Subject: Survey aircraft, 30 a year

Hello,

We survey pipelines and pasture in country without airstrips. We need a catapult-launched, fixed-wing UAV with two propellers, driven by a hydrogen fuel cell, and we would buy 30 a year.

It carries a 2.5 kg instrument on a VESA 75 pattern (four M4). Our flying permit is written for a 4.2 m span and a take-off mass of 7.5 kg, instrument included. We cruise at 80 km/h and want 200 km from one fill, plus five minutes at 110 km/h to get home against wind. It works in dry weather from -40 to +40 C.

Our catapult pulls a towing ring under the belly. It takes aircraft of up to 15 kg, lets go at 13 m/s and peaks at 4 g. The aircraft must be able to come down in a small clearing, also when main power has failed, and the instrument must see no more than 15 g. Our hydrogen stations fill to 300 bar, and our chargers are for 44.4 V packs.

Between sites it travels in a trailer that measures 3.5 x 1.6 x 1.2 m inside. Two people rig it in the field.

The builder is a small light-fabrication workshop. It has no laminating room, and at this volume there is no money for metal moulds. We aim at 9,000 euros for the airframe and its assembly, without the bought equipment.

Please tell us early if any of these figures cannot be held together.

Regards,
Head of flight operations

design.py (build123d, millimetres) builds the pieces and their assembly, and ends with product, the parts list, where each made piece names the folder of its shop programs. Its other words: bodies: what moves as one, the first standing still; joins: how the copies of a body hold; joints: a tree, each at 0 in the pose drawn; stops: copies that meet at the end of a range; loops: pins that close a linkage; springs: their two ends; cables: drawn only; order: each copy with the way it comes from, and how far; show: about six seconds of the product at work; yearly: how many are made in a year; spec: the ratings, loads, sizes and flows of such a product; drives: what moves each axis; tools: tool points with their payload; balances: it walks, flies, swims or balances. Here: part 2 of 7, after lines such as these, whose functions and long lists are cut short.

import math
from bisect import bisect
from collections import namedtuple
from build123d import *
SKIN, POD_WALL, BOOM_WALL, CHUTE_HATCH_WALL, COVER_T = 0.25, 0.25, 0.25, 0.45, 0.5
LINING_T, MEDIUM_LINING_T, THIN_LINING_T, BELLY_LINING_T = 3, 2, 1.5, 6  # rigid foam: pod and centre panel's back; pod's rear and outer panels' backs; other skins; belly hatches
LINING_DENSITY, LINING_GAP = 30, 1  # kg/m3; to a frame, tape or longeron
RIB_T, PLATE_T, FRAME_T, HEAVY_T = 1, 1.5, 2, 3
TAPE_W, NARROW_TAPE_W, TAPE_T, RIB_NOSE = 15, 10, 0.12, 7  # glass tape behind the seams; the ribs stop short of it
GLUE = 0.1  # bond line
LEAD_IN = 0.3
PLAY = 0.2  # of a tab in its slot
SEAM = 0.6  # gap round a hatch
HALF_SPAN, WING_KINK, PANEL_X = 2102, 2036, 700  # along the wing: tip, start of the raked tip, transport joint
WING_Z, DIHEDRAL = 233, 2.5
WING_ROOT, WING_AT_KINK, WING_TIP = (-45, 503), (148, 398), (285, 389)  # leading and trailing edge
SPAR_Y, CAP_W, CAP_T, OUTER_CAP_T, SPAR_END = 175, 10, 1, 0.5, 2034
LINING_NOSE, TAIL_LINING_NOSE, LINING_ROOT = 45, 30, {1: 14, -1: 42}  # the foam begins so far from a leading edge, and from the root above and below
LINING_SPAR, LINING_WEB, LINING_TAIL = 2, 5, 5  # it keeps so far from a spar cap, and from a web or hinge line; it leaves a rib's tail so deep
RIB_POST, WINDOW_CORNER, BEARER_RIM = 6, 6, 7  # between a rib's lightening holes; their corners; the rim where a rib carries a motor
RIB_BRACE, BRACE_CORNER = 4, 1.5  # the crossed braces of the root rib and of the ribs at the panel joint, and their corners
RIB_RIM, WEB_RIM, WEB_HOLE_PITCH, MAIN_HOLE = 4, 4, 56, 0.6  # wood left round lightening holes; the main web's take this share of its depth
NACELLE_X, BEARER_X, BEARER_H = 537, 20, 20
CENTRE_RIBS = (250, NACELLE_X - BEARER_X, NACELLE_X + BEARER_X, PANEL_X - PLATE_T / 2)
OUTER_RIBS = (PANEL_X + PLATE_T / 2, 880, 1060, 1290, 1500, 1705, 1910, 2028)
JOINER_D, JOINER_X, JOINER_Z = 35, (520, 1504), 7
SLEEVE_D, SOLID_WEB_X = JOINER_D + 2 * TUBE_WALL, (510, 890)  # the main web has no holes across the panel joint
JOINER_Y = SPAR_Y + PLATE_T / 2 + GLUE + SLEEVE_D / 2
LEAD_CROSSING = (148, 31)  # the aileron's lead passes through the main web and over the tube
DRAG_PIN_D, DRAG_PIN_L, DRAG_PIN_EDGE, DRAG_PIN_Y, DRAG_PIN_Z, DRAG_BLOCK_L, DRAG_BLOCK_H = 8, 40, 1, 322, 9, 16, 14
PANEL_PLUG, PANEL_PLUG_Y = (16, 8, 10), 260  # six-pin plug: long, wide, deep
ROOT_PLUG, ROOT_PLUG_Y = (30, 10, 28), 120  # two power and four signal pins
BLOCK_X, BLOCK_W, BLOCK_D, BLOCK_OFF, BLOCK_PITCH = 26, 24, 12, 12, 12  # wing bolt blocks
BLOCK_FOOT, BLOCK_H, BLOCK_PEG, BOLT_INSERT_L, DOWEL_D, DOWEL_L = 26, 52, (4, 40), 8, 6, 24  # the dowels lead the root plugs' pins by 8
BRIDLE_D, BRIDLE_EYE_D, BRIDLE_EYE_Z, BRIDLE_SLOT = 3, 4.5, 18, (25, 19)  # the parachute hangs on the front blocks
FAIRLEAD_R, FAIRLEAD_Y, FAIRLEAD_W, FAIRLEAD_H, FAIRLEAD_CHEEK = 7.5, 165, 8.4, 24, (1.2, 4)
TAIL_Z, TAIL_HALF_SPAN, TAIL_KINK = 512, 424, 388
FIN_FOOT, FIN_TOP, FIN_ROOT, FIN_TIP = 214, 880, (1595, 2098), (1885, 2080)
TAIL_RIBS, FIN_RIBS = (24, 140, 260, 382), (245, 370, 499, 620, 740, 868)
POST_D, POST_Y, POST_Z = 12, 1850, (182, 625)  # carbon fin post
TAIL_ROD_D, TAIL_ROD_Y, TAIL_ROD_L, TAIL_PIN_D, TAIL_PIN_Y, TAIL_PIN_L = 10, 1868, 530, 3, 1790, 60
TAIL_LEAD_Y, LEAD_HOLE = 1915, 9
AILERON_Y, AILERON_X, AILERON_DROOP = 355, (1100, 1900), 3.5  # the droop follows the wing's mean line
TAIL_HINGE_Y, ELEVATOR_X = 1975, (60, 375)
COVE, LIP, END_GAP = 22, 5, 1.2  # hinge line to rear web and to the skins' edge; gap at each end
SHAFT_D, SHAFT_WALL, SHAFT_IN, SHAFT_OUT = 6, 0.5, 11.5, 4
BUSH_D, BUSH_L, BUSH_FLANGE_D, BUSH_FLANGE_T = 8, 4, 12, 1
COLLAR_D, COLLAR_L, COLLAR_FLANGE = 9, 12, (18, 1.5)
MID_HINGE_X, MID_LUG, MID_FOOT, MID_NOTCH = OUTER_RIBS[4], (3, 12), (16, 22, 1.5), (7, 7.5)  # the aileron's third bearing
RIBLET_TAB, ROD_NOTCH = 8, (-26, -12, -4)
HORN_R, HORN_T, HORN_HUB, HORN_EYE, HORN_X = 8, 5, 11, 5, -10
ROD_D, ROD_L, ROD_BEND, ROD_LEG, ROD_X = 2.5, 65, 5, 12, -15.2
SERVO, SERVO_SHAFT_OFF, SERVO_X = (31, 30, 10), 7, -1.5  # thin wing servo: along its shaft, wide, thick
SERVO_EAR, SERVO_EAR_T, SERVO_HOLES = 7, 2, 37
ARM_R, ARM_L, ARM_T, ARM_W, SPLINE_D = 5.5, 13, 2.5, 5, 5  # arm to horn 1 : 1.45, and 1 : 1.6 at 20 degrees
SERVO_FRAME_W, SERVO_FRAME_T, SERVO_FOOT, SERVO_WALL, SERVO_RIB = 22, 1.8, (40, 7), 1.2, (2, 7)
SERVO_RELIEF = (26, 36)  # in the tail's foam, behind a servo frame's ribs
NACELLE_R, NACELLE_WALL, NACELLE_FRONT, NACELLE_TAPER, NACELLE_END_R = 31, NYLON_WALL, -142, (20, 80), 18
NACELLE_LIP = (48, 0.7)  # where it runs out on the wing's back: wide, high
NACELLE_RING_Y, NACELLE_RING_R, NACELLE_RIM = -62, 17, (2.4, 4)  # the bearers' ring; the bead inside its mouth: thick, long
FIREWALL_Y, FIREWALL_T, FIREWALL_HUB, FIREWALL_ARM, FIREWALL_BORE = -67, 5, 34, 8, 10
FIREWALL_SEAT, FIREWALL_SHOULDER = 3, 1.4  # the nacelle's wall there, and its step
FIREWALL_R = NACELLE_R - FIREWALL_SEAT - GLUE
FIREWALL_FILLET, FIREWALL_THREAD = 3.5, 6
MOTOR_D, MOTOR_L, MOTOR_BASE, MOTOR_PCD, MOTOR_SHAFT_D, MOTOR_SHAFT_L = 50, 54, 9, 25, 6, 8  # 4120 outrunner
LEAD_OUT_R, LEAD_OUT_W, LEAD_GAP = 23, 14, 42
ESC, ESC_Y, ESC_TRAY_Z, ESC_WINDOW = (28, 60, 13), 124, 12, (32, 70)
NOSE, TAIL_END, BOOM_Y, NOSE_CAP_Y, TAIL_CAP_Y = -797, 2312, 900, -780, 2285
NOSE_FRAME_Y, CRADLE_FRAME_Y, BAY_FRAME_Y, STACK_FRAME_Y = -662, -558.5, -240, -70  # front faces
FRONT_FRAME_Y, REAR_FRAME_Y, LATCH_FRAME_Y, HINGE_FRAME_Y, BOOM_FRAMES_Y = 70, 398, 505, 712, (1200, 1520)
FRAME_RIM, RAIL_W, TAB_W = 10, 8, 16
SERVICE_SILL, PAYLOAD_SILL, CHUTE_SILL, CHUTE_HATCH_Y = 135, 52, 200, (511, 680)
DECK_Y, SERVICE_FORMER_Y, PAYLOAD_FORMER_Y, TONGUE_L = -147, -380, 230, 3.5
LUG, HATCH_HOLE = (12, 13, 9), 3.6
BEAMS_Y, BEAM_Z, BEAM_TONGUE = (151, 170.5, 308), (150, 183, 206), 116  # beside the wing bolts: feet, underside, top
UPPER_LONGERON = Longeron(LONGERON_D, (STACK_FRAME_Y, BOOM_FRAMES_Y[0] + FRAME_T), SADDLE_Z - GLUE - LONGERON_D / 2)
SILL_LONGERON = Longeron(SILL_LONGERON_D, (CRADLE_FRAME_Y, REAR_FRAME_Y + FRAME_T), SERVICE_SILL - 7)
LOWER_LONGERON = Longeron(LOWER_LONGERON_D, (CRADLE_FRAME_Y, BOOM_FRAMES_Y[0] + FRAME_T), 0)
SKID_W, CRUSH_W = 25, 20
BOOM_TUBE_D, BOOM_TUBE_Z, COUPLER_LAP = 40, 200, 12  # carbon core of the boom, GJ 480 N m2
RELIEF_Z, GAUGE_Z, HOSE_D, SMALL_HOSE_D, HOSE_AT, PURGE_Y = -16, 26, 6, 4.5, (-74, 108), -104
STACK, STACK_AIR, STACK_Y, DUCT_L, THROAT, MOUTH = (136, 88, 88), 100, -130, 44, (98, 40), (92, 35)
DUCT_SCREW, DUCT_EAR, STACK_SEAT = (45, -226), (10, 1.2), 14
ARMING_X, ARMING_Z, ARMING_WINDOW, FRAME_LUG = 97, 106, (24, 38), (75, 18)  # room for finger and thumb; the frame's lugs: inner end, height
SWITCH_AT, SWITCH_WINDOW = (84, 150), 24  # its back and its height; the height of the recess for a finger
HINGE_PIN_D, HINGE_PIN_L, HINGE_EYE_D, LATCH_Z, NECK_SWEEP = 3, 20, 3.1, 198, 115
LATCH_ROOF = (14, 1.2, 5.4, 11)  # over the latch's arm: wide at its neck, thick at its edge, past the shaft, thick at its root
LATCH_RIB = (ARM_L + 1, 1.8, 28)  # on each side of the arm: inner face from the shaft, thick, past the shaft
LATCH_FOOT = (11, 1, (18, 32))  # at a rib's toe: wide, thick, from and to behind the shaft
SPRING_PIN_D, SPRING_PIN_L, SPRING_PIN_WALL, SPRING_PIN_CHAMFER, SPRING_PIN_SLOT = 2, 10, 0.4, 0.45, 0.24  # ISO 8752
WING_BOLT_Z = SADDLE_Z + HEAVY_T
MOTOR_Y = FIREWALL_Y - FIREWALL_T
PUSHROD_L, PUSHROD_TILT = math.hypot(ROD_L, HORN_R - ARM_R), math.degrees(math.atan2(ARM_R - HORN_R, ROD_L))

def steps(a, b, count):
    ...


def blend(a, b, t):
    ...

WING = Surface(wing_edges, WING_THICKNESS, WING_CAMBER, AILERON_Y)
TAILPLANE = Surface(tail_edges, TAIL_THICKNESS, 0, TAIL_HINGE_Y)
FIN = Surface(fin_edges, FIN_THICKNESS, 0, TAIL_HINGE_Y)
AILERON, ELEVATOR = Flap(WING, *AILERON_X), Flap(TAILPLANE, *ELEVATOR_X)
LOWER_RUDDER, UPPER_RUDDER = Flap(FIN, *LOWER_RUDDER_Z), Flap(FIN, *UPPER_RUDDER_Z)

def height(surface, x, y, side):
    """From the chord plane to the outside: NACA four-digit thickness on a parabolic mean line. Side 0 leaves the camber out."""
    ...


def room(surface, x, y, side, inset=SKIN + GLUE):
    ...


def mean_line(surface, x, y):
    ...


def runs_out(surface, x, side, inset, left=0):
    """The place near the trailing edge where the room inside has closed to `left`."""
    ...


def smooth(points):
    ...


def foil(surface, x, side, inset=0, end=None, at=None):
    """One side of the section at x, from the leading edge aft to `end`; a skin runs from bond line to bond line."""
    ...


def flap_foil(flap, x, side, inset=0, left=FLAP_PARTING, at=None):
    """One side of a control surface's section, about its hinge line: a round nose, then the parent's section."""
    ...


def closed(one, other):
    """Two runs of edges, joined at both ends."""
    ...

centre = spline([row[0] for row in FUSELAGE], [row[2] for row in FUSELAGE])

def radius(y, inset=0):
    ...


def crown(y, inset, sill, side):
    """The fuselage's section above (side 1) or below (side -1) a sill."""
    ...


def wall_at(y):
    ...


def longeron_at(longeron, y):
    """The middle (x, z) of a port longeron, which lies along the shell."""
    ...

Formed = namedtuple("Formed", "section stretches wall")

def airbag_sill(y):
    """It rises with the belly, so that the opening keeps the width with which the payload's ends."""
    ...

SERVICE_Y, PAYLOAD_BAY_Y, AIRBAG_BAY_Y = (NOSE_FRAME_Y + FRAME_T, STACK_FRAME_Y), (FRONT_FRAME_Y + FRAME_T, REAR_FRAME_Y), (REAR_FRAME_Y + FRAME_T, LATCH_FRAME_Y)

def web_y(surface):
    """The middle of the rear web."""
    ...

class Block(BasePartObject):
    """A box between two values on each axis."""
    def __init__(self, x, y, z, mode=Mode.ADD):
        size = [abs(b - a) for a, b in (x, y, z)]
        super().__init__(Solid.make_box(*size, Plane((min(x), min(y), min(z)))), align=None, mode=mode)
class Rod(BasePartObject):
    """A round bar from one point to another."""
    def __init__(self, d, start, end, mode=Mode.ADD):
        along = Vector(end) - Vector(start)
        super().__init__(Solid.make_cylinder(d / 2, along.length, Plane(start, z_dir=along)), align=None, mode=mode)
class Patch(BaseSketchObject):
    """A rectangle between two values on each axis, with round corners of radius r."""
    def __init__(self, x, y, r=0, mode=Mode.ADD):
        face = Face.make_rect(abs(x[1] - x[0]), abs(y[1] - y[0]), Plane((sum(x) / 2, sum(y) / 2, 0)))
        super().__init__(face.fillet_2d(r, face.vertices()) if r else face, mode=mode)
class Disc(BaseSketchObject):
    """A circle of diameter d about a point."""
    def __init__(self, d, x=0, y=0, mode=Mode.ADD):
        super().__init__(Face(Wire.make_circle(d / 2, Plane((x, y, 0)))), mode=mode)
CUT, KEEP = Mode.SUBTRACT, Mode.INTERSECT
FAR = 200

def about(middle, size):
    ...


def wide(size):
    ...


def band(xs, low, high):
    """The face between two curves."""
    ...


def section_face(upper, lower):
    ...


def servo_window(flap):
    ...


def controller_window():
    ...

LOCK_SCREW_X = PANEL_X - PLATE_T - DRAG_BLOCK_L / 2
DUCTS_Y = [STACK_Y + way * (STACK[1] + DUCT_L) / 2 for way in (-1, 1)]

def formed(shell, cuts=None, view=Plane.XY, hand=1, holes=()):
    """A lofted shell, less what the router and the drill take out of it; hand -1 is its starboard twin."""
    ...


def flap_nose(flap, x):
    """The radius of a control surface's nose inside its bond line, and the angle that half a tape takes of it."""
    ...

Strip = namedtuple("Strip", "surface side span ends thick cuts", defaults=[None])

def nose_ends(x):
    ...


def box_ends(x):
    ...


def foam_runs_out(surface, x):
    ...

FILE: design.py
def aft_ends(x):
    return web_y(WING) + LINING_WEB, foam_runs_out(WING, x)


def tail_ends(surface):
    return lambda x: (surface.edges(x)[0] + TAIL_LINING_NOSE, web_y(surface) - LINING_WEB)


def lock_screw_notch():
    with BuildSketch() as notch:
        Patch(about(PANEL_X, 2 * DRAG_BLOCK_L), about(web_y(WING), 2 * DRAG_BLOCK_L), 5)
    return notch.sketch


def tail_lining_cuts(flap, side):
    """The servo's window, or on the far side room for its frame; the fin's also clear the tail block and the elevators' leads."""
    with BuildSketch() as cuts:
        if side < 0:
            add(servo_window(flap))
        else:
            Patch(about(flap.start + SERVO_X + SERVO[0] / 2, SERVO_RELIEF[0]), about(flap.surface.hinge - ROD_L + SERVO_SHAFT_OFF, SERVO_RELIEF[1]), 5)
        for d, y in ((2 * TAIL_ROD_D + 2, TAIL_ROD_Y), (3 * TAIL_PIN_D, TAIL_PIN_Y), (2 * LEAD_HOLE, TAIL_LEAD_Y)) if flap.surface is FIN else ():
            Disc(d, TAIL_Z, y)
    return cuts.sketch


def wing_strips(side):
    """Ahead of the spar cap, behind it, and behind the rear web as far as the aileron."""
    word, low = "lower " * (side < 0), side < 0
    thick, outer_thick = (THIN_LINING_T, THIN_LINING_T) if low else (LINING_T, MEDIUM_LINING_T)
    inner, outer = (LINING_ROOT[side], PANEL_X - PLATE_T - LINING_GAP), PANEL_X + PLATE_T + LINING_GAP
    return {"centre": {f"centre {word}nose lining": Strip(WING, side, inner, nose_ends, thick, controller_window() if low else None),
                       f"centre {word}box lining": Strip(WING, side, inner, box_ends, thick, lock_screw_notch() if low else None),
                       f"centre {word}aft lining": Strip(WING, side, inner, aft_ends, THIN_LINING_T)},
            "outer": {f"outer {word}nose lining": Strip(WING, side, (outer, OUTER_RIBS[-2] - LINING_GAP), nose_ends, outer_thick),
                      f"outer {word}box lining": Strip(WING, side, (outer, OUTER_RIBS[-1] - LINING_GAP), box_ends, outer_thick, servo_window(AILERON) if low else None),
                      f"outer {word}aft lining": Strip(WING, side, (outer, OUTER_RIBS[2] - LINING_GAP), aft_ends, THIN_LINING_T)}}


def tail_strip(flap, ribs, side):
    return Strip(flap.surface, side, (ribs[0] + LINING_GAP, ribs[-1] - LINING_GAP), tail_ends(flap.surface), THIN_LINING_T, tail_lining_cuts(flap, side))


WING_STRIPS = {side: wing_strips(side) for side in (1, -1)}
TAILPLANE_STRIPS = {"tailplane lining": tail_strip(ELEVATOR, TAIL_RIBS, 1), "tailplane lower lining": tail_strip(ELEVATOR, TAIL_RIBS, -1)}
FIN_STRIPS = {"Port fin lining": tail_strip(LOWER_RUDDER, FIN_RIBS, -1), "Starboard fin lining": tail_strip(LOWER_RUDDER, FIN_RIBS, 1)}
PAIRED_STRIPS = {name: strip for panels in WING_STRIPS.values() for strips in panels.values() for name, strip in strips.items()} | TAILPLANE_STRIPS
STRIPS = PAIRED_STRIPS | FIN_STRIPS


def lining_curve(strip, x, depth, spare=0):
    y0, y1 = strip.ends(x)
    return [(y, strip.side * room(strip.surface, x, y, strip.side, SKIN + GLUE + depth)) for y in steps(y0 - spare, y1 + spare, 8)]


def strip_lining(strip):
    return Formed(lambda x, depth: [smooth([(x, *at) for at in lining_curve(strip, x, depth)])], [steps(*strip.span, 8 if strip.surface is WING else 2)], strip.thick)


def make_lining(name, hand=1):
    """Flat sheet, sprung into a skin and bonded all over: it stiffens the skin against a hand, and against the wing's bending."""
    return formed(strip_lining(STRIPS[name]), STRIPS[name].cuts, hand=hand)


def strips_over(surface, x):
    return [strip for strip in STRIPS.values() if strip.surface is surface and strip.span[0] < x < strip.span[1]]


def lining_relief(curve, side):
    """What a rib gives up to the foam that passes over it."""
    return Face(closed([smooth(curve)], [Edge.make_line((curve[0][0], side * FAR), (curve[-1][0], side * FAR))]))


def flap_lining_curve(flap, x, side, depth, spare=0):
    ys = steps(flap.surface.hinge + LINING_WEB - spare, foam_runs_out(flap.surface, x) + spare, 4)
    return [(y - flap.surface.hinge, side * room(flap.surface, x, y, 0, SKIN + GLUE + depth)) for y in ys]


def flap_lining(flap, side):
    inside = END_GAP + RIB_T + LINING_GAP
    return Formed(lambda x, depth: [smooth([(x - flap.start, *at) for at in flap_lining_curve(flap, x, side, depth)])], [steps(flap.start + inside, flap.end - inside, 5)], THIN_LINING_T)


def make_control_lining(flap, side):
    return formed(flap_lining(flap, side))


# The edges of a panel of foam in the fuselage, each as its angle round from the belly at a station.
def beside(longeron, way):
    def angle(y):
        x, z = longeron_at(longeron, y)
        return math.atan2(x, centre(y) - z) + way * (longeron.d / 2 + LINING_GAP) / math.hypot(x, centre(y) - z)
    return angle


def off_belly(width):
    return lambda y: math.asin((width / 2 + LINING_GAP) / radius(y, LINING_T))


def off_crown(width):
    return lambda y: math.pi - off_belly(width)(y)


def off_airbag_sill(above):
    return lambda y: math.acos((centre(y) - airbag_sill(y) - above) / radius(y))


def panel(y0, y1, low, high, thick=LINING_T):
    def arc(y, depth):
        r = radius(y, wall_at(y) + GLUE + depth)
        return [Edge.make_three_point_arc(*((r * math.sin(a), y, centre(y) - r * math.cos(a)) for a in steps(low(y), high(y), 2)))]
    return Formed(arc, [steps(y0 + LINING_GAP, y1 - LINING_GAP, 6)], thick)


def bilge(bay, low, thick=LINING_T):
    return panel(*bay, low, beside(LOWER_LONGERON, -1), thick)


def between(bay, lower, upper, thick=LINING_T):
    return panel(*bay, beside(lower, 1), beside(upper, -1), thick)


CYLINDER_BAY_Y, STACK_BAY_Y, HOOK_BAY_Y = (CRADLE_FRAME_Y + HEAVY_T, BAY_FRAME_Y), (BAY_FRAME_Y + FRAME_T, STACK_FRAME_Y), (STACK_FRAME_Y + FRAME_T, FRONT_FRAME_Y)
CHUTE_BAY_Y, CONE_Y = (LATCH_FRAME_Y + FRAME_T, HINGE_FRAME_Y), (HINGE_FRAME_Y + FRAME_T, BOOM_Y - COUPLER_LAP)
POD_PANELS = {"cylinder bay bilge": bilge(CYLINDER_BAY_Y, off_belly(CRUSH_W)), "cylinder bay side": between(CYLINDER_BAY_Y, LOWER_LONGERON, SILL_LONGERON),
              "stack bay bilge": bilge(STACK_BAY_Y, off_belly(2 * DUCT_SCREW[0] + LUG[0] + 2)), "stack bay side": between(STACK_BAY_Y, LOWER_LONGERON, SILL_LONGERON),
              "hook bay bilge": bilge((DUCTS_Y[1] + DUCT_L / 2, FRONT_FRAME_Y), off_belly(2 * CRUSH_W)), "hook bay side": between(HOOK_BAY_Y, LOWER_LONGERON, SILL_LONGERON),
              "hook bay shoulder": between(HOOK_BAY_Y, SILL_LONGERON, UPPER_LONGERON),
              "payload bay side": between(PAYLOAD_BAY_Y, LOWER_LONGERON, SILL_LONGERON), "payload bay shoulder": between(PAYLOAD_BAY_Y, SILL_LONGERON, UPPER_LONGERON),
              "airbag bay bilge": bilge(AIRBAG_BAY_Y, off_airbag_sill(LINING_GAP)), "airbag bay side": between(AIRBAG_BAY_Y, LOWER_LONGERON, UPPER_LONGERON),
              "parachute bay bilge": bilge(CHUTE_BAY_Y, off_belly(TAPE_W)), "parachute bay side": between(CHUTE_BAY_Y, LOWER_LONGERON, UPPER_LONGERON, MEDIUM_LINING_T),
              "cone bilge": bilge(CONE_Y, off_belly(TAPE_W), MEDIUM_LINING_T), "cone side": between(CONE_Y, LOWER_LONGERON, UPPER_LONGERON, MEDIUM_LINING_T)}
BOOM_PANELS = {name: panel(*bay, off_belly(TAPE_W), off_crown(TAPE_W), THIN_LINING_T) for name, bay in (
    ("front boom", (BOOM_FRAMES_Y[0] + FRAME_T, BOOM_FRAMES_Y[1])), ("middle boom", (BOOM_FRAMES_Y[1] + FRAME_T, POST_Y - 32)), ("rear boom", (TAIL_HINGE_Y, TAIL_CAP_Y - 85)))}
PANELS = POD_PANELS | BOOM_PANELS | {"airbag hatch": panel(AIRBAG_BAY_Y[0], AIRBAG_BAY_Y[1] - SEAM, off_belly(HEAVY_T), off_airbag_sill(-SEAM - LINING_GAP), BELLY_LINING_T)}


def panel_cuts(hand):
    """In side view: room for the saddle beams' feet, and for the port recesses or the purge line."""
    with BuildSketch() as cuts:
        for y in BEAMS_Y:
            Patch(about(y + HEAVY_T / 2, HEAVY_T + 2 * LINING_GAP), (BEAM_Z[0] - LINING_GAP, 2 * FAR))
        if hand > 0:
            Patch((FRONT_FRAME_Y - ARMING_WINDOW[0], FRONT_FRAME_Y + FRAME_T), (ARMING_Z - ARMING_WINDOW[1] / 2, SWITCH_AT[1] + SWITCH_WINDOW / 2))
        else:
            Patch(about(PURGE_Y, 2 * SMALL_HOSE_D), (centre(PURGE_Y) - SMALL_HOSE_D, SILL_LONGERON.level), 2)
    return cuts.sketch


def make_fuselage_lining(name, hand):
    """Bonded into a shell between frames and longerons, it keeps that bay from buckling in shear, or under a hand or the airbag."""
    return formed(PANELS[name], panel_cuts(hand), Plane.YZ, hand)


def hatch_lining(y0, y1, sill, side, thick):
    return Formed(lambda y, depth: crown(y, POD_WALL + GLUE + depth, sill + side * (PLATE_T + LINING_GAP), side), [steps(y0 + LINING_GAP, y1 - LINING_GAP, 6)], thick)


SERVICE_LININGS = {"Service hatch lining 1": hatch_lining(SERVICE_Y[0] + LUG[1], SERVICE_FORMER_Y, SERVICE_SILL, 1, THIN_LINING_T),
                   "Service hatch lining 2": hatch_lining(SERVICE_FORMER_Y + PLATE_T, SERVICE_Y[1] - LUG[1], SERVICE_SILL, 1, THIN_LINING_T)}
PAYLOAD_LININGS = {"Payload hatch lining 1": hatch_lining(PAYLOAD_BAY_Y[0] + LUG[1], PAYLOAD_FORMER_Y, PAYLOAD_SILL, -1, BELLY_LINING_T),
                   "Payload hatch lining 2": hatch_lining(PAYLOAD_FORMER_Y + PLATE_T, PAYLOAD_BAY_Y[1] - LINING_WEB, PAYLOAD_SILL, -1, BELLY_LINING_T)}


def make_hatch_lining(name):
    return formed((SERVICE_LININGS | PAYLOAD_LININGS)[name])


# ================================================================ ribs, webs and caps
def rib_thickness(surface, x):
    """The root rib, the nacelles' bearers and the ribs at the panel joint are the thicker ones."""
    if surface is not WING:
        return RIB_T
    return HEAVY_T if x == 0 else PLATE_T if x in (*CENTRE_RIBS[1:], OUTER_RIBS[0]) else RIB_T


def main_web_thickness(x):
    return PLATE_T if x < PANEL_X else RIB_T


def rib_end(surface, x):
    """Ribs ahead of a control surface end at the rear web, the others near the trailing edge."""
    span = {WING: AILERON_X, TAILPLANE: ELEVATOR_X, FIN: (LOWER_RUDDER.start, UPPER_RUDDER.end)}[surface]
    return surface.hinge - COVE if span[0] < x < span[1] else runs_out(surface, x + PLATE_T, 0, SKIN + GLUE, 1.6)


def rib_outline(surface, x, end, gap=GLUE, thick=PLATE_T):
    outboard = x + thick / 2
    return section_face(*(foil(surface, outboard, side, SKIN + gap, end, at=0) for side in (1, -1)))


def rib_window(ys, top, bottom):
    """A lightening hole between two stations, which keeps a rim to a rib's top and bottom."""
    ys = steps(*ys, 2)
    with BuildSketch() as window:
        Polygon(*((y, bottom(y) + RIB_RIM) for y in ys), *((y, top(y) - RIB_RIM) for y in ys[::-1]), align=None)
        for y in ys[::2]:
            fillet([v for v in window.vertices() if abs(v.X - y) < 0.01], min(WINDOW_CORNER, 0.4 * (top(y) - bottom(y) - 2 * RIB_RIM)))
    return window.sketch


def braced_window(ys, top, bottom):
    """A lightening hole with two crossed braces left in it, for a bay that carries shear."""
    low, high = [(y, bottom(y) + RIB_RIM) for y in ys], [(y, top(y) - RIB_RIM) for y in ys[::-1]]
    with BuildSketch() as window:
        Polygon(*low, *high, align=None)
        for foot, head in zip(low, high):
            SlotCenterPoint(blend(foot, head, 0.5), head, RIB_BRACE, mode=CUT)
        fillet(window.vertices(), BRACE_CORNER)
    return window.sketch


def rib_windows(surface, x, kept):
    """The lightening holes in the bays between what is kept solid. Between their webs, the root rib hands the wing's torque to the rear bolts, and the ribs at the panel joint to the drag pin."""
    def spare(y):
        return (BEARER_RIM - RIB_RIM) * (surface is WING and abs(x - NACELLE_X) == BEARER_X and y < SPAR_Y)

    def foam(y, side):
        return max((strip.thick for strip in strips_over(surface, x) if strip.side == side and (strip.ends is aft_ends) == (y > web_y(surface))), default=0)

    def top(y):
        return room(surface, x, y, 1) - spare(y) - foam(y, 1)

    def bottom(y):
        return spare(y) + foam(y, -1) - room(surface, x, y, -1)
    marks = [surface.edges(x)[0] + 14, *(y for zone in sorted([*kept, about(web_y(surface), 16)]) for y in zone), rib_end(surface, x)]
    windows = []
    for y0, y1 in zip(marks[::2], marks[1::2]):
        ys = [y for y in range(math.ceil(y0), math.floor(y1)) if top(y) - bottom(y) > 2 * RIB_RIM + 5]
        edges = steps(ys[0] - RIB_POST / 2, ys[-1] + RIB_POST / 2, math.ceil(len(ys) / 85)) if len(ys) >= 16 else []
        window = braced_window if surface is WING and x in (0, CENTRE_RIBS[-1], OUTER_RIBS[0]) and SPAR_Y < y0 < web_y(WING) else rib_window
        windows += [window((round(a + RIB_POST / 2), round(b - RIB_POST / 2)), top, bottom) for a, b in zip(edges, edges[1:])]
    return windows


def rib_sketch(surface, x, kept):
    with BuildSketch() as rib:
        add(rib_outline(surface, x, rib_end(surface, x), thick=rib_thickness(surface, x)))
        Patch((-FAR, surface.edges(x)[0] + RIB_NOSE), wide(FAR), mode=CUT)
        add(rib_windows(surface, x, kept), mode=CUT)
        Patch(about(web_y(surface), RIB_T + PLAY), (-FAR, mean_line(surface, x, web_y(surface))), mode=CUT)  # half lap
        for strip in strips_over(surface, x):
            add(lining_relief(lining_curve(strip, x, strip.thick + GLUE, LINING_GAP / 2), strip.side), mode=CUT)
    return rib.sketch


def cap_face(x, side):
    """The outside of a spar cap."""
    return side * min(room(WING, x, y, side) for y in about(SPAR_Y, CAP_W))


def cap_thickness(x):
    return CAP_T if x < PANEL_X else OUTER_CAP_T


def wing_rib_kept(x):
    kept = [(SPAR_Y - 9 if x else ROOT_PLUG_Y - ROOT_PLUG[0] / 2 - 3, JOINER_Y + SLEEVE_D / 2 + 4 if x < JOINER_X[1] else SPAR_Y + 9)]
    if abs(x - PANEL_X) < PLATE_T:
        kept += [about(PANEL_PLUG_Y, PANEL_PLUG[0] + 14), (DRAG_PIN_Y - DRAG_BLOCK_H, web_y(WING) - 9)]
    if abs(x - NACELLE_X) == BEARER_X:
        kept.append(about(ESC_Y, TAB_W + 16))
    return kept


def make_wing_rib(x):
    with BuildPart() as rib:
        with BuildSketch(Plane.YZ):
            add(rib_sketch(WING, x, wing_rib_kept(x)))
            Patch(about(SPAR_Y, main_web_thickness(x) + PLAY), (-FAR, mean_line(WING, x, SPAR_Y)), mode=CUT)
            for side in (1, -1):
                Patch(about(SPAR_Y, CAP_W + PLAY), (cap_face(x, side) - side * (cap_thickness(x) + 2 * GLUE), side * FAR), mode=CUT)
            if x < JOINER_X[1]:
                Disc(SLEEVE_D + GLUE + PLAY * (x == 0) if x < PANEL_X else JOINER_D + GLUE, JOINER_Y, JOINER_Z, mode=CUT)
                Patch((SPAR_Y, JOINER_Y), (JOINER_Z - 5, JOINER_Z + 5), mode=CUT)  # the tube lies along the web
            if x == 0:  # over the root plugs, ahead of the fairleads
                ys = ROOT_PLUG_Y - (ROOT_PLUG[0] - RIB_POST) / 2, FAIRLEAD_Y - FAIRLEAD_R - FAIRLEAD_CHEEK[1] - RIB_RIM
                add(rib_window(ys, lambda y: room(WING, x, y, 1), lambda y: WING_BOLT_Z + ROOT_PLUG[2] - WING_Z), mode=CUT)
            if abs(x - PANEL_X) < PLATE_T:
                Disc(DRAG_PIN_D + PLAY, DRAG_PIN_Y, DRAG_PIN_Z, mode=CUT)
                Patch(about(PANEL_PLUG_Y, PANEL_PLUG[0] + PLAY), about(DRAG_PIN_Z, PANEL_PLUG[1] + PLAY), mode=CUT)
            if abs(x - NACELLE_X) == BEARER_X:  # runs on into the nacelle, and carries the controller's tray
                Patch((NACELLE_RING_Y, WING_ROOT[0] + 14), wide(BEARER_H), 2)
                Patch(about(ESC_Y, TAB_W + PLAY), about(ESC_TRAY_Z + PLATE_T / 2, PLATE_T + PLAY), mode=CUT)
        extrude(amount=rib_thickness(WING, x) / 2, both=True)
    return rib.part


TAIL_RODS = [(TAIL_ROD_Y, TAIL_ROD_D, TAIL_ROD_L), (TAIL_PIN_Y, TAIL_PIN_D, TAIL_PIN_L)]


def tail_rib_kept(x):
    return [about(y, d + 12) for y, d, length in TAIL_RODS if x < length / 2]


def make_tailplane_rib(x):
    with BuildPart() as rib:
        with BuildSketch(Plane.YZ):
            add(rib_sketch(TAILPLANE, x, tail_rib_kept(x)))
            for y, d, length in TAIL_RODS:
                if x < length / 2:
                    Disc(d + GLUE, y, mode=CUT)
        extrude(amount=RIB_T / 2, both=True)
    return rib.part


def fin_rib_kept(x):
    if x > POST_Z[1]:
        return []
    return [(TAIL_PIN_Y - 8, TAIL_ROD_Y + 12) if x == FIN_RIBS[2] else about(POST_Y, POST_D + 12)]


def make_fin_rib(x):
    with BuildPart() as rib:
        with BuildSketch(Plane.YZ):
            add(rib_sketch(FIN, x, fin_rib_kept(x)))
            if x < POST_Z[1]:
                Disc(POST_D + GLUE, POST_Y, mode=CUT)
        extrude(amount=RIB_T / 2, both=True)
    return rib.part


def make_tip_rib(surface, tip):
    """Closes the skins at the tip."""
    with BuildPart() as rib:
        with BuildSketch(Plane.YZ):
            add(rib_outline(surface, tip - PLATE_T / 2, runs_out(surface, tip, 0, SKIN + GLUE, 0.9), GLUE / 2))
        extrude(amount=FRAME_T / 2, both=True)
    return rib.part


def riblet_places(flap):
    return flap.start - PLATE_T / 2, flap.end + PLATE_T / 2


def make_hinge_riblet(flap, end):
    """Closes the fixed trailing edge beside a control surface, and carries its bush."""
    surface, x = flap.surface, riblet_places(flap)[end]
    with BuildPart() as riblet:
        with BuildSketch(Plane.YZ):
            add(rib_outline(surface, x, runs_out(surface, x + PLATE_T, 0, SKIN + GLUE, 1.6), GLUE / 2))
            Patch((surface.hinge - COVE, surface.hinge + FAR), wide(FAR), mode=KEEP)
            Patch(about(web_y(surface), RIB_T), about(mean_line(surface, x, web_y(surface)), RIBLET_TAB))
            Disc(BUSH_D + GLUE, surface.hinge, mean_line(surface, x, surface.hinge), mode=CUT)
        extrude(amount=PLATE_T / 2, both=True)
    return riblet.part


def control_ribs(flap):
    count = {AILERON: 5, ELEVATOR: 2, LOWER_RUDDER: 1, UPPER_RUDDER: 2}[flap]
    return steps(flap.start + END_GAP + RIB_T / 2, flap.end - END_GAP - RIB_T / 2, count)


def make_control_rib(flap, index):
    x = control_ribs(flap)[index]
    r, half = flap_nose(flap, x)
    with BuildPart() as rib:
        with BuildSketch(Plane.YZ):
            add(section_face(*(flap_foil(flap, x, side, SKIN + GLUE, 1, at=0) for side in (1, -1))))
            Patch((-FAR, 1 - r * math.cos(half)), wide(FAR), mode=CUT)  # clear of the tape
            Disc(SHAFT_D + GLUE, mode=CUT)
            for side in (1, -1) if 0 < index < len(control_ribs(flap)) - 1 else ():  # the foam stops short of the end ribs
                add(lining_relief(flap_lining_curve(flap, x, side, THIN_LINING_T + GLUE, LINING_GAP / 2), side), mode=CUT)
        extrude(amount=RIB_T / 2, both=True)
    return rib.part


def web_sketch(surface, y, x0, x1, edge, ribs, kept=()):
    """A web between two edges, slotted from above for its ribs, with round lightening holes; the main web is solid across the panel joint."""
    marks = [x0, *(x for zone in sorted([*kept, *(about(x, 12) for x in ribs)]) for x in zone), x1]
    with BuildSketch() as web:
        add(band(steps(x0, x1, 16), lambda x: edge(x, -1), lambda x: edge(x, 1)))
        for x in ribs:
            Patch(about(x, rib_thickness(surface, x) + PLAY), (mean_line(surface, x, y), FAR), mode=CUT)
        for a, b in zip(marks[::2], marks[1::2]):
            pitch = min(WEB_HOLE_PITCH, edge(a, 1) - edge(a, -1) + RIB_POST - 2 * WEB_RIM * (y != SPAR_Y))
            count = int((b - a) / pitch)
            for k in range(count):
                x = a + (k + 0.5) * (b - a) / count
                deep = edge(x, 1) - edge(x, -1)
                d = math.floor(MAIN_HOLE * deep if y == SPAR_Y else deep - 2 * WEB_RIM)
                if d >= 10 and not (y == SPAR_Y and SOLID_WEB_X[0] < x < SOLID_WEB_X[1]):
                    Disc(d, x, (edge(x, 1) + edge(x, -1)) / 2, mode=CUT)
    return web.sketch


def main_edge(cap):
    return lambda x, side: cap_face(x, side) - side * (cap + GLUE / 2)


def rear_edge(surface):
    return lambda x, side: side * min(room(surface, x, y, side) for y in about(web_y(surface), RIB_T))


def cap_sketch(x0, x1, side):
    return band(steps(x0, x1, 16), lambda x: cap_face(x, side) - side * cap_thickness(x0), lambda x: cap_face(x, side))


def across_the_root(half):
    """One piece from the port half and its starboard twin, at the dihedral."""
    with BuildSketch() as whole:
        add(half.rotate(Axis.Z, DIHEDRAL))
        split(bisect_by=Plane.YZ)
        mirror(about=Plane.YZ)
    return whole.sketch

def make_centre_web(y):
    edge = main_edge(CAP_T) if y == SPAR_Y else rear_edge(WING)
    kept = [(-5, BLOCK_X + BLOCK_W), *([about(LEAD_CROSSING[0], 4), (SOLID_WEB_X[0] - 10, SOLID_WEB_X[0])] if y == SPAR_Y else [(PANEL_X - 30, PANEL_X - 10)])]
    with BuildSketch() as half:
        add(web_sketch(WING, y, -5, PANEL_X, edge, CENTRE_RIBS, kept))
        if y == SPAR_Y:
            Disc(6, *LEAD_CROSSING, mode=CUT)
    with BuildPart() as web:
        with BuildSketch(Plane.XZ):
            add(across_the_root(half.sketch))
            Patch(wide(HEAVY_T + PLAY), (mean_line(WING, 0, y), FAR), mode=CUT)
            for x in wide(2 * BLOCK_X):  # for the wing blocks' pegs
                Disc(BLOCK_PEG[0] + PLAY, x, WING_BOLT_Z + BLOCK_PEG[1] - WING_Z, mode=CUT)
        extrude(amount=(PLATE_T if y == SPAR_Y else RIB_T) / 2, both=True)
    return web.part


def make_centre_cap(side):
    with BuildPart() as cap:
        with BuildSketch(Plane.XZ):
            add(across_the_root(cap_sketch(-5, PANEL_X, side)))
        extrude(amount=CAP_W / 2, both=True)
    return cap.part


def make_outer_web():
    with BuildPart() as web:
        with BuildSketch(Plane.XZ):
            add(web_sketch(WING, SPAR_Y, PANEL_X, SPAR_END, main_edge(OUTER_CAP_T), OUTER_RIBS))
        extrude(amount=RIB_T / 2, both=True)
    return web.part


def make_outer_cap(side):
    with BuildPart() as cap:
        with BuildSketch(Plane.XZ):
            add(cap_sketch(PANEL_X, SPAR_END, side))
        extrude(amount=CAP_W / 2, both=True)
    return cap.part


def make_hinge_web(surface):
    """The rear web ahead of a control surface: slots for the riblets, a notch for the pushrod, a hole for the servo frame's peg."""
    x0, x1, ribs, flaps = {WING: (PANEL_X, SPAR_END, OUTER_RIBS, [AILERON]), TAILPLANE: (TAIL_RIBS[0] - 4, TAIL_KINK, TAIL_RIBS, [ELEVATOR]),
                           FIN: (WING_Z + 1, FIN_TOP - 6, FIN_RIBS, [LOWER_RUDDER, UPPER_RUDDER])}[surface]
    y, start = web_y(surface), flaps[0].start
    riblets = [x for flap in flaps for x in riblet_places(flap)]
    axis = mean_line(surface, start, surface.hinge)
    kept = [(start - 32, start + 32), *(about(x, 12) for x in riblets[1:]), *([(PANEL_X + 10, PANEL_X + 30)] if surface is WING else [])]
    with BuildPart() as web:
        with BuildSketch(Plane.XZ):
            add(web_sketch(surface, y, x0, x1, rear_edge(surface), ribs, kept))
            for x in riblets:
                Patch(about(x, PLATE_T + PLAY), about(mean_line(surface, x, y), RIBLET_TAB + PLAY), mode=CUT)
            Patch((start + ROD_NOTCH[0], start + ROD_NOTCH[1]), (-FAR, axis + ROD_NOTCH[2]), 1, mode=CUT)
            Disc(4 + 2 * PLAY, start + SERVO_X + SERVO[0] / 2, axis, mode=CUT)
            if surface is FIN:  # tongue into the boom
                Patch((POST_Z[0] + 8, x0), wide(14))
        extrude(amount=RIB_T / 2, both=True)
    return web.part


def make_joiner_packing():
    """Spar cap stock, between the outer web and the joiner."""
    with BuildPart() as strip:
        Block((PANEL_X + PLATE_T + 1, OUTER_RIBS[1] - RIB_T / 2 - 1), wide(OUTER_CAP_T), wide(CAP_W))
    return strip.part


def make_controller_tray():
    with BuildPart() as tray:
        with BuildSketch():
            Rectangle(2 * BEARER_X - PLATE_T, ESC[1])
            Rectangle(2 * BEARER_X + PLATE_T, TAB_W)
        extrude(amount=PLATE_T)
    return tray.part


# ================================================================ wing fittings
def make_tube(d, bore, length, edge=0):
    """Stock tube or rod along Z, with a lead-in at both ends if it has an `edge`."""
    with BuildPart() as tube:
        with BuildSketch():
            Circle(d / 2)
            if bore:
                Circle(bore / 2, mode=CUT)
        extrude(amount=length)
        if edge:
            chamfer([e for e in tube.edges().filter_by(GeomType.CIRCLE) if abs(2 * e.radius - d) < 0.001], edge)
    return tube.part


def make_joiner_sleeve():
    """Mitred where it meets its twin in the root rib; its mouth has a lead-in."""
    with BuildPart() as sleeve:
        Rod(SLEEVE_D, (-5, 0, 0), (PANEL_X, 0, 0))
        Rod(JOINER_D + GLUE, (-5, 0, 0), (PANEL_X, 0, 0), mode=CUT)
        chamfer(sleeve.edges().filter_by(GeomType.CIRCLE).group_by(Axis.X)[-1].sort_by(SortBy.RADIUS)[0], PLAY)
        split(bisect_by=Plane((GLUE, 0, -JOINER_Z), z_dir=(1, 0, -math.tan(math.radians(DIHEDRAL)))))
    return sleeve.part


FAIRLEAD_X, FAIRLEAD_TOP = (HEAVY_T + GLUE + FAIRLEAD_W) / 2, WING_Z + height(WING, 0, SPAR_Y, 1) + 1


def make_fairlead():
    """One on each face of the root rib: a leg of the bridle turns over it, clear of the spar cap."""
    front, back, (cheek, lip) = FAIRLEAD_Y - FAIRLEAD_R, SPAR_Y - PLATE_T / 2 - GLUE / 2, FAIRLEAD_CHEEK
    with BuildPart() as fairlead:
        with BuildSketch(Plane.YZ):
            Disc(2 * FAIRLEAD_R, FAIRLEAD_Y, -FAIRLEAD_R)
            Patch((front, back), (-FAIRLEAD_H, -FAIRLEAD_R))
            Patch((SPAR_Y - CAP_W / 2 - 2 * PLAY, FAR), (-FAIRLEAD_R / 2, 0), mode=CUT)
        extrude(amount=FAIRLEAD_W / 2, both=True)
        for x in wide(FAIRLEAD_W - cheek):
            Block(about(x, cheek), (front - lip, FAIRLEAD_Y), (-FAIRLEAD_H, 0))
        Rod(FAIRLEAD_R, (-FAIRLEAD_W, FAIRLEAD_Y, -2 * FAIRLEAD_R), (FAIRLEAD_W, FAIRLEAD_Y, -2 * FAIRLEAD_R), mode=CUT)
    return fairlead.part


def make_wing_block():
    """Pegged and bonded to a web's front face; one hole takes the bolt's insert, the other a dowel, the eye a leg of the bridle."""
    foot = (-BLOCK_OFF - BLOCK_D / 2, -BLOCK_OFF + BLOCK_D / 2)
    with BuildPart() as block:
        Block(wide(BLOCK_W), foot, (0, BLOCK_FOOT))
        Block(wide(BLOCK_W), (foot[1], 0), (BLOCK_FOOT - 3, BLOCK_FOOT))
        Block(wide(BLOCK_W), (-2, 0), (BLOCK_FOOT, BLOCK_H))
        with BuildSketch(Plane.YZ):
            Polygon((foot[0], BLOCK_FOOT), (-2, BLOCK_FOOT), (-2, BLOCK_H), align=None)
        extrude(amount=1.2, both=True)
        for x in wide(BLOCK_PITCH):
            Rod(DOWEL_D, (x, -BLOCK_OFF, 0), (x, -BLOCK_OFF, BOLT_INSERT_L + 2), mode=CUT)
        Rod(BRIDLE_EYE_D, (-BLOCK_W, -BLOCK_OFF, BRIDLE_EYE_Z), (BLOCK_W, -BLOCK_OFF, BRIDLE_EYE_Z), mode=CUT)
        rounds = block.edges().filter_by(GeomType.CIRCLE).group_by(Axis.Z)
        chamfer(rounds[0], 0.6)
        fillet([e for e in block.edges().filter_by(GeomType.CIRCLE) if abs(2 * e.radius - BRIDLE_EYE_D) < 0.001], 2)
        Rod(BLOCK_PEG[0], (0, 0, BLOCK_PEG[1]), (0, PLATE_T - GLUE, BLOCK_PEG[1]))
    return block.part


def make_drag_block():
    back = web_y(WING) - RIB_T / 2 - DRAG_PIN_Y
    with BuildPart() as block:
        Block(wide(DRAG_BLOCK_L), (-DRAG_BLOCK_H / 2, back), wide(DRAG_BLOCK_H))
        Rod(DRAG_PIN_D + PLAY, (-DRAG_BLOCK_L, 0, 0), (DRAG_BLOCK_L, 0, 0), mode=CUT)
        chamfer(block.edges().filter_by(GeomType.CIRCLE), 0.5)
        Rod(3.4, (0, 0, -DRAG_BLOCK_H), (0, 0, DRAG_BLOCK_H), mode=CUT)
    return block.part


DRAG_PIN_THREADS = about(DRAG_PIN_L / 2, 2 * (PANEL_X - LOCK_SCREW_X))


def make_drag_pin():
    """A screw through each block runs into it: the outer one sets its depth and its turn while it is bonded in, the inner one locks the panel."""
    with BuildPart() as pin:
        Rod(DRAG_PIN_D, (0, 0, 0), (0, 0, DRAG_PIN_L))
        chamfer(pin.edges().filter_by(GeomType.CIRCLE), DRAG_PIN_EDGE)
        for z in DRAG_PIN_THREADS:
            Rod(3, (-DRAG_PIN_D, 0, z), (DRAG_PIN_D, 0, z), mode=CUT)  # M3
    return pin.part


# ================================================================ hinges and linkages
def tube_length(first, last):
    return SHAFT_IN + last.end - first.start + SHAFT_OUT


HORN_PIN_X = HORN_X + HORN_T / 2


def make_torque_tube(first, last):
    with BuildPart() as tube:
        with BuildSketch(Plane.YZ.offset(-SHAFT_IN)):
            Circle(SHAFT_D / 2)
            Circle(SHAFT_D / 2 - SHAFT_WALL, mode=CUT)
        extrude(amount=tube_length(first, last))
        Rod(SPRING_PIN_D, (HORN_PIN_X, -SHAFT_D, 0), (HORN_PIN_X, SHAFT_D, 0), mode=CUT)
    return tube.part


def make_drive_collar():
    """Carries the servo's torque from the tube into a surface's first rib."""
    with BuildPart() as collar:
        Rod(COLLAR_FLANGE[0], (0, 0, 0), (0, 0, COLLAR_FLANGE[1]))
        Rod(COLLAR_D, (0, 0, 0), (0, 0, COLLAR_L))
        Rod(SHAFT_D + PLAY, (0, 0, 0), (0, 0, COLLAR_L), mode=CUT)
    return collar.part


def make_hinge_lug():
    """Stands on the rear web, behind a rib, and carries the aileron's middle bush."""
    with BuildPart() as lug:
        with BuildSketch(Plane.YZ):
            Disc(MID_LUG[1])
            Patch((-COVE, 0), wide(MID_LUG[1]))
            Disc(BUSH_D + GLUE, mode=CUT)
        extrude(amount=MID_LUG[0] / 2, both=True)
        Block(wide(MID_FOOT[0]), (-COVE, MID_FOOT[2] - COVE), wide(MID_FOOT[1]))
    return lug.part


HORN_BORE, EYE_D = SHAFT_D + 0.03, ROD_D + 0.05


def horn_outline():
    half, apex = HORN_HUB / 2, HORN_R + HORN_EYE
    shoulder = half / math.tan(math.radians(30)) - apex
    with BuildSketch() as outline:
        Polygon((0, -apex), (half, shoulder), (half, half), (-half, half), (-half, shoulder), align=None)
        fillet(outline.vertices(), HORN_EYE / 2)
    return outline.sketch


def make_horn():
    with BuildPart() as horn:
        with BuildSketch(Plane.YZ):
            add(horn_outline())
            Disc(HORN_BORE, mode=CUT)
            Disc(EYE_D, 0, -HORN_R, mode=CUT)
        extrude(amount=HORN_T / 2, both=True)
        chamfer([e for e in horn.edges().filter_by(GeomType.CIRCLE) if abs(2 * e.radius - HORN_BORE) < 0.001], LEAD_IN)
        Rod(SPRING_PIN_D, (0, -HORN_HUB, 0), (0, HORN_HUB, 0), mode=CUT)
    return horn.part


def make_pushrod():
    with BuildPart() as rod:
        with BuildLine():
            FilletPolyline((ROD_LEG, 0), (0, 0), (0, -PUSHROD_L), (ROD_LEG, -PUSHROD_L), radius=ROD_BEND)
        with BuildSketch(Plane.YZ.offset(ROD_LEG)):
            Circle(ROD_D / 2)
        sweep()
        chamfer(rod.edges().group_by(Axis.X)[-1], LEAD_IN)
    return rod.part


SERVO_MIDDLE = SERVO_SHAFT_OFF - SERVO[1] / 2
SERVO_SCREWS_Y = about(SERVO_MIDDLE, SERVO_HOLES)
SERVO_BACK = SERVO[2] / 2 + SERVO_FRAME_T


SERVO_FRONT = SERVO_SCREWS_Y[0] - 3.5


def make_servo_mount():
    """A plate with two bosses, which holds a servo flat. The latch's is bonded with the hatch shut, which sets the arm on its catch."""
    with BuildPart() as mount:
        Block(wide(SERVO_FRAME_W), (SERVO_FRONT, SERVO_SCREWS_Y[1] + 3.5), (SERVO[2] / 2, SERVO_BACK))
        Block(wide(SERVO_FRAME_W - 10), about(SERVO_MIDDLE, 20), (0, SERVO_BACK), mode=CUT)
        for y in SERVO_SCREWS_Y:
            Rod(6, (0, y, SERVO_EAR_T / 2), (0, y, SERVO_BACK))
            Rod(1.7, (0, y, 0), (0, y, SERVO_BACK), mode=CUT)
    return mount.part


def make_latch_mount():
    """The mount with a roof close over the arm, which takes the catch's pull off the servo's shaft. Two ribs tie the roof to the deck, on which the ejector hangs."""
    (neck, edge, reach, root), (inner, thick, toe), (foot_w, foot_t, foot) = LATCH_ROOF, LATCH_RIB, LATCH_FOOT
    ceiling, sole, back = ARM_X[0] - GLUE - SERVO[0] / 2, LATCH_Z - SERVO[0] / 2 - CHUTE_SILL - GLUE, SERVO[2] / 2
    with BuildPart() as mount:
        add(make_servo_mount())
        Block((ceiling, -SERVO_FRAME_W / 2), wide(neck), (back, SERVO_BACK))
        with BuildSketch(Plane.XZ):
            Polygon((ceiling, -reach), (ceiling, SERVO_BACK), (ceiling - root, SERVO_BACK), (ceiling - root, back), (ceiling - edge, -reach), align=None)
        extrude(amount=inner, both=True)
        for y in wide(2 * inner + thick):
            with BuildSketch(Plane.XZ.offset(-y)):
                Polygon((sole, -toe), (sole, SERVO_BACK), (ceiling - root, SERVO_BACK), (ceiling - root, back), (sole - foot_t, -toe), align=None)
            extrude(amount=thick / 2, both=True)
            Block((sole - foot_t, sole), about(y, foot_w), [-z for z in foot])
    return mount.part


def make_servo_frame():
    """The mount on a ribbed channel, which stands on the rear web."""
    neck, web, (foot, low) = SERVO_SHAFT_OFF + 0.5, ROD_L - COVE - RIB_T, SERVO_FOOT

    def flare(inset, end):
        return [(way * (half - inset), y) for way in (1, -1) for half, y in ((SERVO_FRAME_W / 2, neck), (foot / 2, end))[::way]]
    with BuildPart() as frame:
        with BuildSketch(Plane.XY.offset(-low)):
            Polygon(*flare(0, web), align=None)
        extrude(amount=low + SERVO_BACK)
        with BuildSketch(Plane.XY.offset(-low)):
            Polygon(*flare(1.3 * SERVO_WALL, web - SERVO_FRAME_T), align=None)
        extrude(amount=low + SERVO_BACK - SERVO_WALL, mode=CUT)
        Rod(3, (0, SERVO_SCREWS_Y[1], 0), (0, SERVO_SCREWS_Y[1], SERVO_BACK), mode=CUT)
        add(make_servo_mount())
        for x in wide(SERVO_FRAME_W - SERVO_RIB[0]):
            with BuildSketch(Plane.YZ.offset(x)):
                Polygon((SERVO_FRONT, SERVO_BACK), (web, SERVO_BACK), (neck + 10, SERVO_BACK + SERVO_RIB[1]), (SERVO_MIDDLE, SERVO_BACK + SERVO_RIB[1]), align=None)
            extrude(amount=SERVO_RIB[0] / 2, both=True)
        Rod(4, (0, web, 0), (0, web + RIB_T, 0))
    return frame.part


ARM_X = about(HORN_X + ARM_T / 2 - SERVO_X, ARM_T)


def make_servo_case():
    with BuildPart() as case:
        Block((0, SERVO[0]), about(SERVO_MIDDLE, SERVO[1]), wide(SERVO[2]))
        chamfer(case.edges().filter_by(Axis.X), 0.8)
        with BuildSketch():
            Patch(about(SERVO[0] / 2, 9), about(SERVO_MIDDLE, SERVO[1] + 2 * SERVO_EAR), 3)
            for y in SERVO_SCREWS_Y:
                Disc(2.3, SERVO[0] / 2, y, mode=CUT)
        extrude(amount=SERVO_EAR_T / 2, both=True)
        Rod(9, (-2, 0, 0), (0, 0, 0))
        Rod(SPLINE_D + 0.04, (-2, 0, 0), (6, 0, 0), mode=CUT)
    return case.part


def make_servo_arm():
    """The servo's output: its 25-tooth spline with the arm screwed on."""
    with BuildPart() as arm:
        with BuildSketch(Plane.YZ.offset(ARM_X[0])):
            Disc(7.5)
            Patch(wide(ARM_W), (-ARM_L, 0), 2)
            Disc(EYE_D, 0, -ARM_R, mode=CUT)
        extrude(amount=ARM_T)
        Rod(7, (ARM_X[1] + 2.8, 0, 0), (-2.2, 0, 0))
        Rod(SPLINE_D, (ARM_X[1], 0, 0), (5.9, 0, 0))
    return arm.part


def make_bush():
    with BuildPart() as bush:
        Rod(BUSH_D, (0, 0, BUSH_FLANGE_T - BUSH_L), (0, 0, 0))
        Rod(BUSH_FLANGE_D, (0, 0, 0), (0, 0, BUSH_FLANGE_T))
        Rod(SHAFT_D + 0.06, (0, 0, -BUSH_L), (0, 0, BUSH_L), mode=CUT)
    return bush.part


# ================================================================ propulsion
FIREWALL_SCREW_Y, SPOT_R = FIREWALL_Y - FIREWALL_T / 2, NACELLE_R - 1.5
ARM_ANGLES = (45, 135, 225, 315)


def make_nacelle():
    """Bonded over the leading edge and onto the two bearer ribs."""
    bore, seat, (taper, end) = NACELLE_R - NACELLE_WALL, NACELLE_R - FIREWALL_SEAT, NACELLE_TAPER
    wing = section_face(*(foil(WING, NACELLE_X - NACELLE_R, side, -1.5 * GLUE, AILERON_Y, at=0) for side in (1, -1)))
    lip = [(x, max(y for y in steps(WING_ROOT[0] + 2, taper, 900) if room(WING, NACELLE_X - NACELLE_R, y, 1, -NACELLE_LIP[1]) < math.sqrt(NACELLE_R ** 2 - x ** 2)))
           for x in steps(*wide(NACELLE_LIP[0]), 8)]
    with BuildPart() as nacelle:
        with BuildSketch():
            with BuildLine():
                for r, last in ((NACELLE_R, NACELLE_END_R), (bore, NACELLE_END_R - NACELLE_WALL)):
                    Line((r, NACELLE_FRONT), (r, taper))
                    TangentArc((r, taper), (last, end), tangent=(0, 1))
                Line((bore, NACELLE_FRONT), (NACELLE_R, NACELLE_FRONT))
                Line((NACELLE_END_R - NACELLE_WALL, end), (NACELLE_END_R, end))
            make_face()
            Patch((NACELLE_R - NACELLE_RIM[0], NACELLE_R), (NACELLE_FRONT, NACELLE_FRONT + NACELLE_RIM[1]))
        revolve(axis=Axis.Y)
        with BuildSketch(Plane.XY.rotated((0, LEAD_GAP / 2 - 90, 0))):  # the firewall's seat and the bearers' ring, open on top for the motor's leads
            Polygon((bore + 0.5, MOTOR_Y - 5), (seat, MOTOR_Y - 1), (seat, FIREWALL_Y), (seat - FIREWALL_SHOULDER, FIREWALL_Y), (seat - FIREWALL_SHOULDER, NACELLE_RING_Y),
                    (bore + 0.5, NACELLE_RING_Y), align=None)
            Patch((NACELLE_RING_R, bore + 0.5), (NACELLE_RING_Y, NACELLE_RING_Y + 3))
        revolve(axis=Axis.Y, revolution_arc=360 - LEAD_GAP)
        extrude(Plane.YZ * wing, amount=FAR, both=True, mode=CUT)
        extrude(Face(closed([smooth(lip)], [Edge.make_line((lip[0][0], end), (lip[-1][0], end))])), amount=NACELLE_R + 1, dir=(0, 0, 1), mode=CUT)
        ring = (NACELLE_RING_Y - 1, NACELLE_RING_Y + 4)
        for x in wide(2 * BEARER_X):
            Block(about(x, PLATE_T + PLAY), ring, wide(BEARER_H + PLAY), mode=CUT)
        with BuildSketch(Plane.XY.offset(-NACELLE_R)):  # cooling air enters under the chin
            with Locations((0, NACELLE_FRONT + 9)):
                SlotOverall(24, 10)
        extrude(amount=8, mode=CUT)
        for angle in ARM_ANGLES:
            with Locations(Pos(0, FIREWALL_SCREW_Y, 0) * Rot(0, angle, 0)):
                Rod(2.8, (0, 0, seat - 1), (0, 0, NACELLE_R), mode=CUT)
                Rod(5.2, (0, 0, SPOT_R), (0, 0, NACELLE_R + 1), mode=CUT)
    return nacelle.part


MOTOR_HOLES = [(MOTOR_PCD / 2 * x, MOTOR_PCD / 2 * y) for x, y in ((1, 0), (0, 1), (-1, 0), (0, -1))]


def firewall_outline():
    with BuildSketch() as outline:
        for angle in ARM_ANGLES[:2]:
            Rectangle(FAR, FIREWALL_ARM, rotation=angle)
        Circle(FIREWALL_R, mode=KEEP)
        Circle(FIREWALL_HUB / 2)
        fillet([v for v in outline.vertices() if abs(math.hypot(v.X, v.Y) - FIREWALL_HUB / 2) < 0.01 and abs(v.Y) > 1], FIREWALL_FILLET)
    return outline.sketch


def make_firewall():
    """A spider: air and the motor's leads pass between its arms, and flush screws hold their ends. Motor face: four M3 on a 25 mm circle."""
    with BuildPart() as firewall:
        with BuildSketch():
            add(firewall_outline())
            Circle(FIREWALL_BORE / 2, mode=CUT)
            with Locations(*MOTOR_HOLES):
                Circle(3.4 / 2, mode=CUT)
        extrude(amount=FIREWALL_T)
        for angle in ARM_ANGLES:
            with Locations(Pos(0, 0, FIREWALL_T / 2) * Rot(0, 0, angle)):
                Rod(2.5, (FIREWALL_R - FIREWALL_THREAD, 0, 0), (FIREWALL_R + 1, 0, 0), mode=CUT)  # M2.5
                Rod(2.05, (FIREWALL_R - FIREWALL_THREAD - 2, 0, 0), (FIREWALL_R, 0, 0), mode=CUT)
    return firewall.part


def make_motor_stator():
    """Its base is on the firewall's front face, and its leads leave aft, away from the turning can."""
    with BuildPart() as stator:
        Rod(MOTOR_D - 8, (0, 0, 0), (0, 0, MOTOR_BASE))
        Rod(16, (0, 0, 0), (0, 0, MOTOR_L - 8))
        Block(wide(LEAD_OUT_W), (0, LEAD_OUT_R + 2.5), (1, MOTOR_BASE - 1))
        with BuildSketch(Plane.XY.offset(MOTOR_BASE + 8)):  # twelve wound teeth
            Circle(20.5)
            with PolarLocations(16, 12):
                Rectangle(10, 2, mode=CUT)
        extrude(amount=26)
        for x, y in MOTOR_HOLES:
            Rod(3, (x, y, 0), (x, y, 6), mode=CUT)
        Rod(MOTOR_SHAFT_D + 0.04, (0, 0, 0), (0, 0, MOTOR_L), mode=CUT)
    return stator.part


HUB_HOLES = [(MOTOR_PCD / 2 * math.cos(math.radians(angle)), MOTOR_PCD / 2 * math.sin(math.radians(angle))) for angle in ARM_ANGLES]
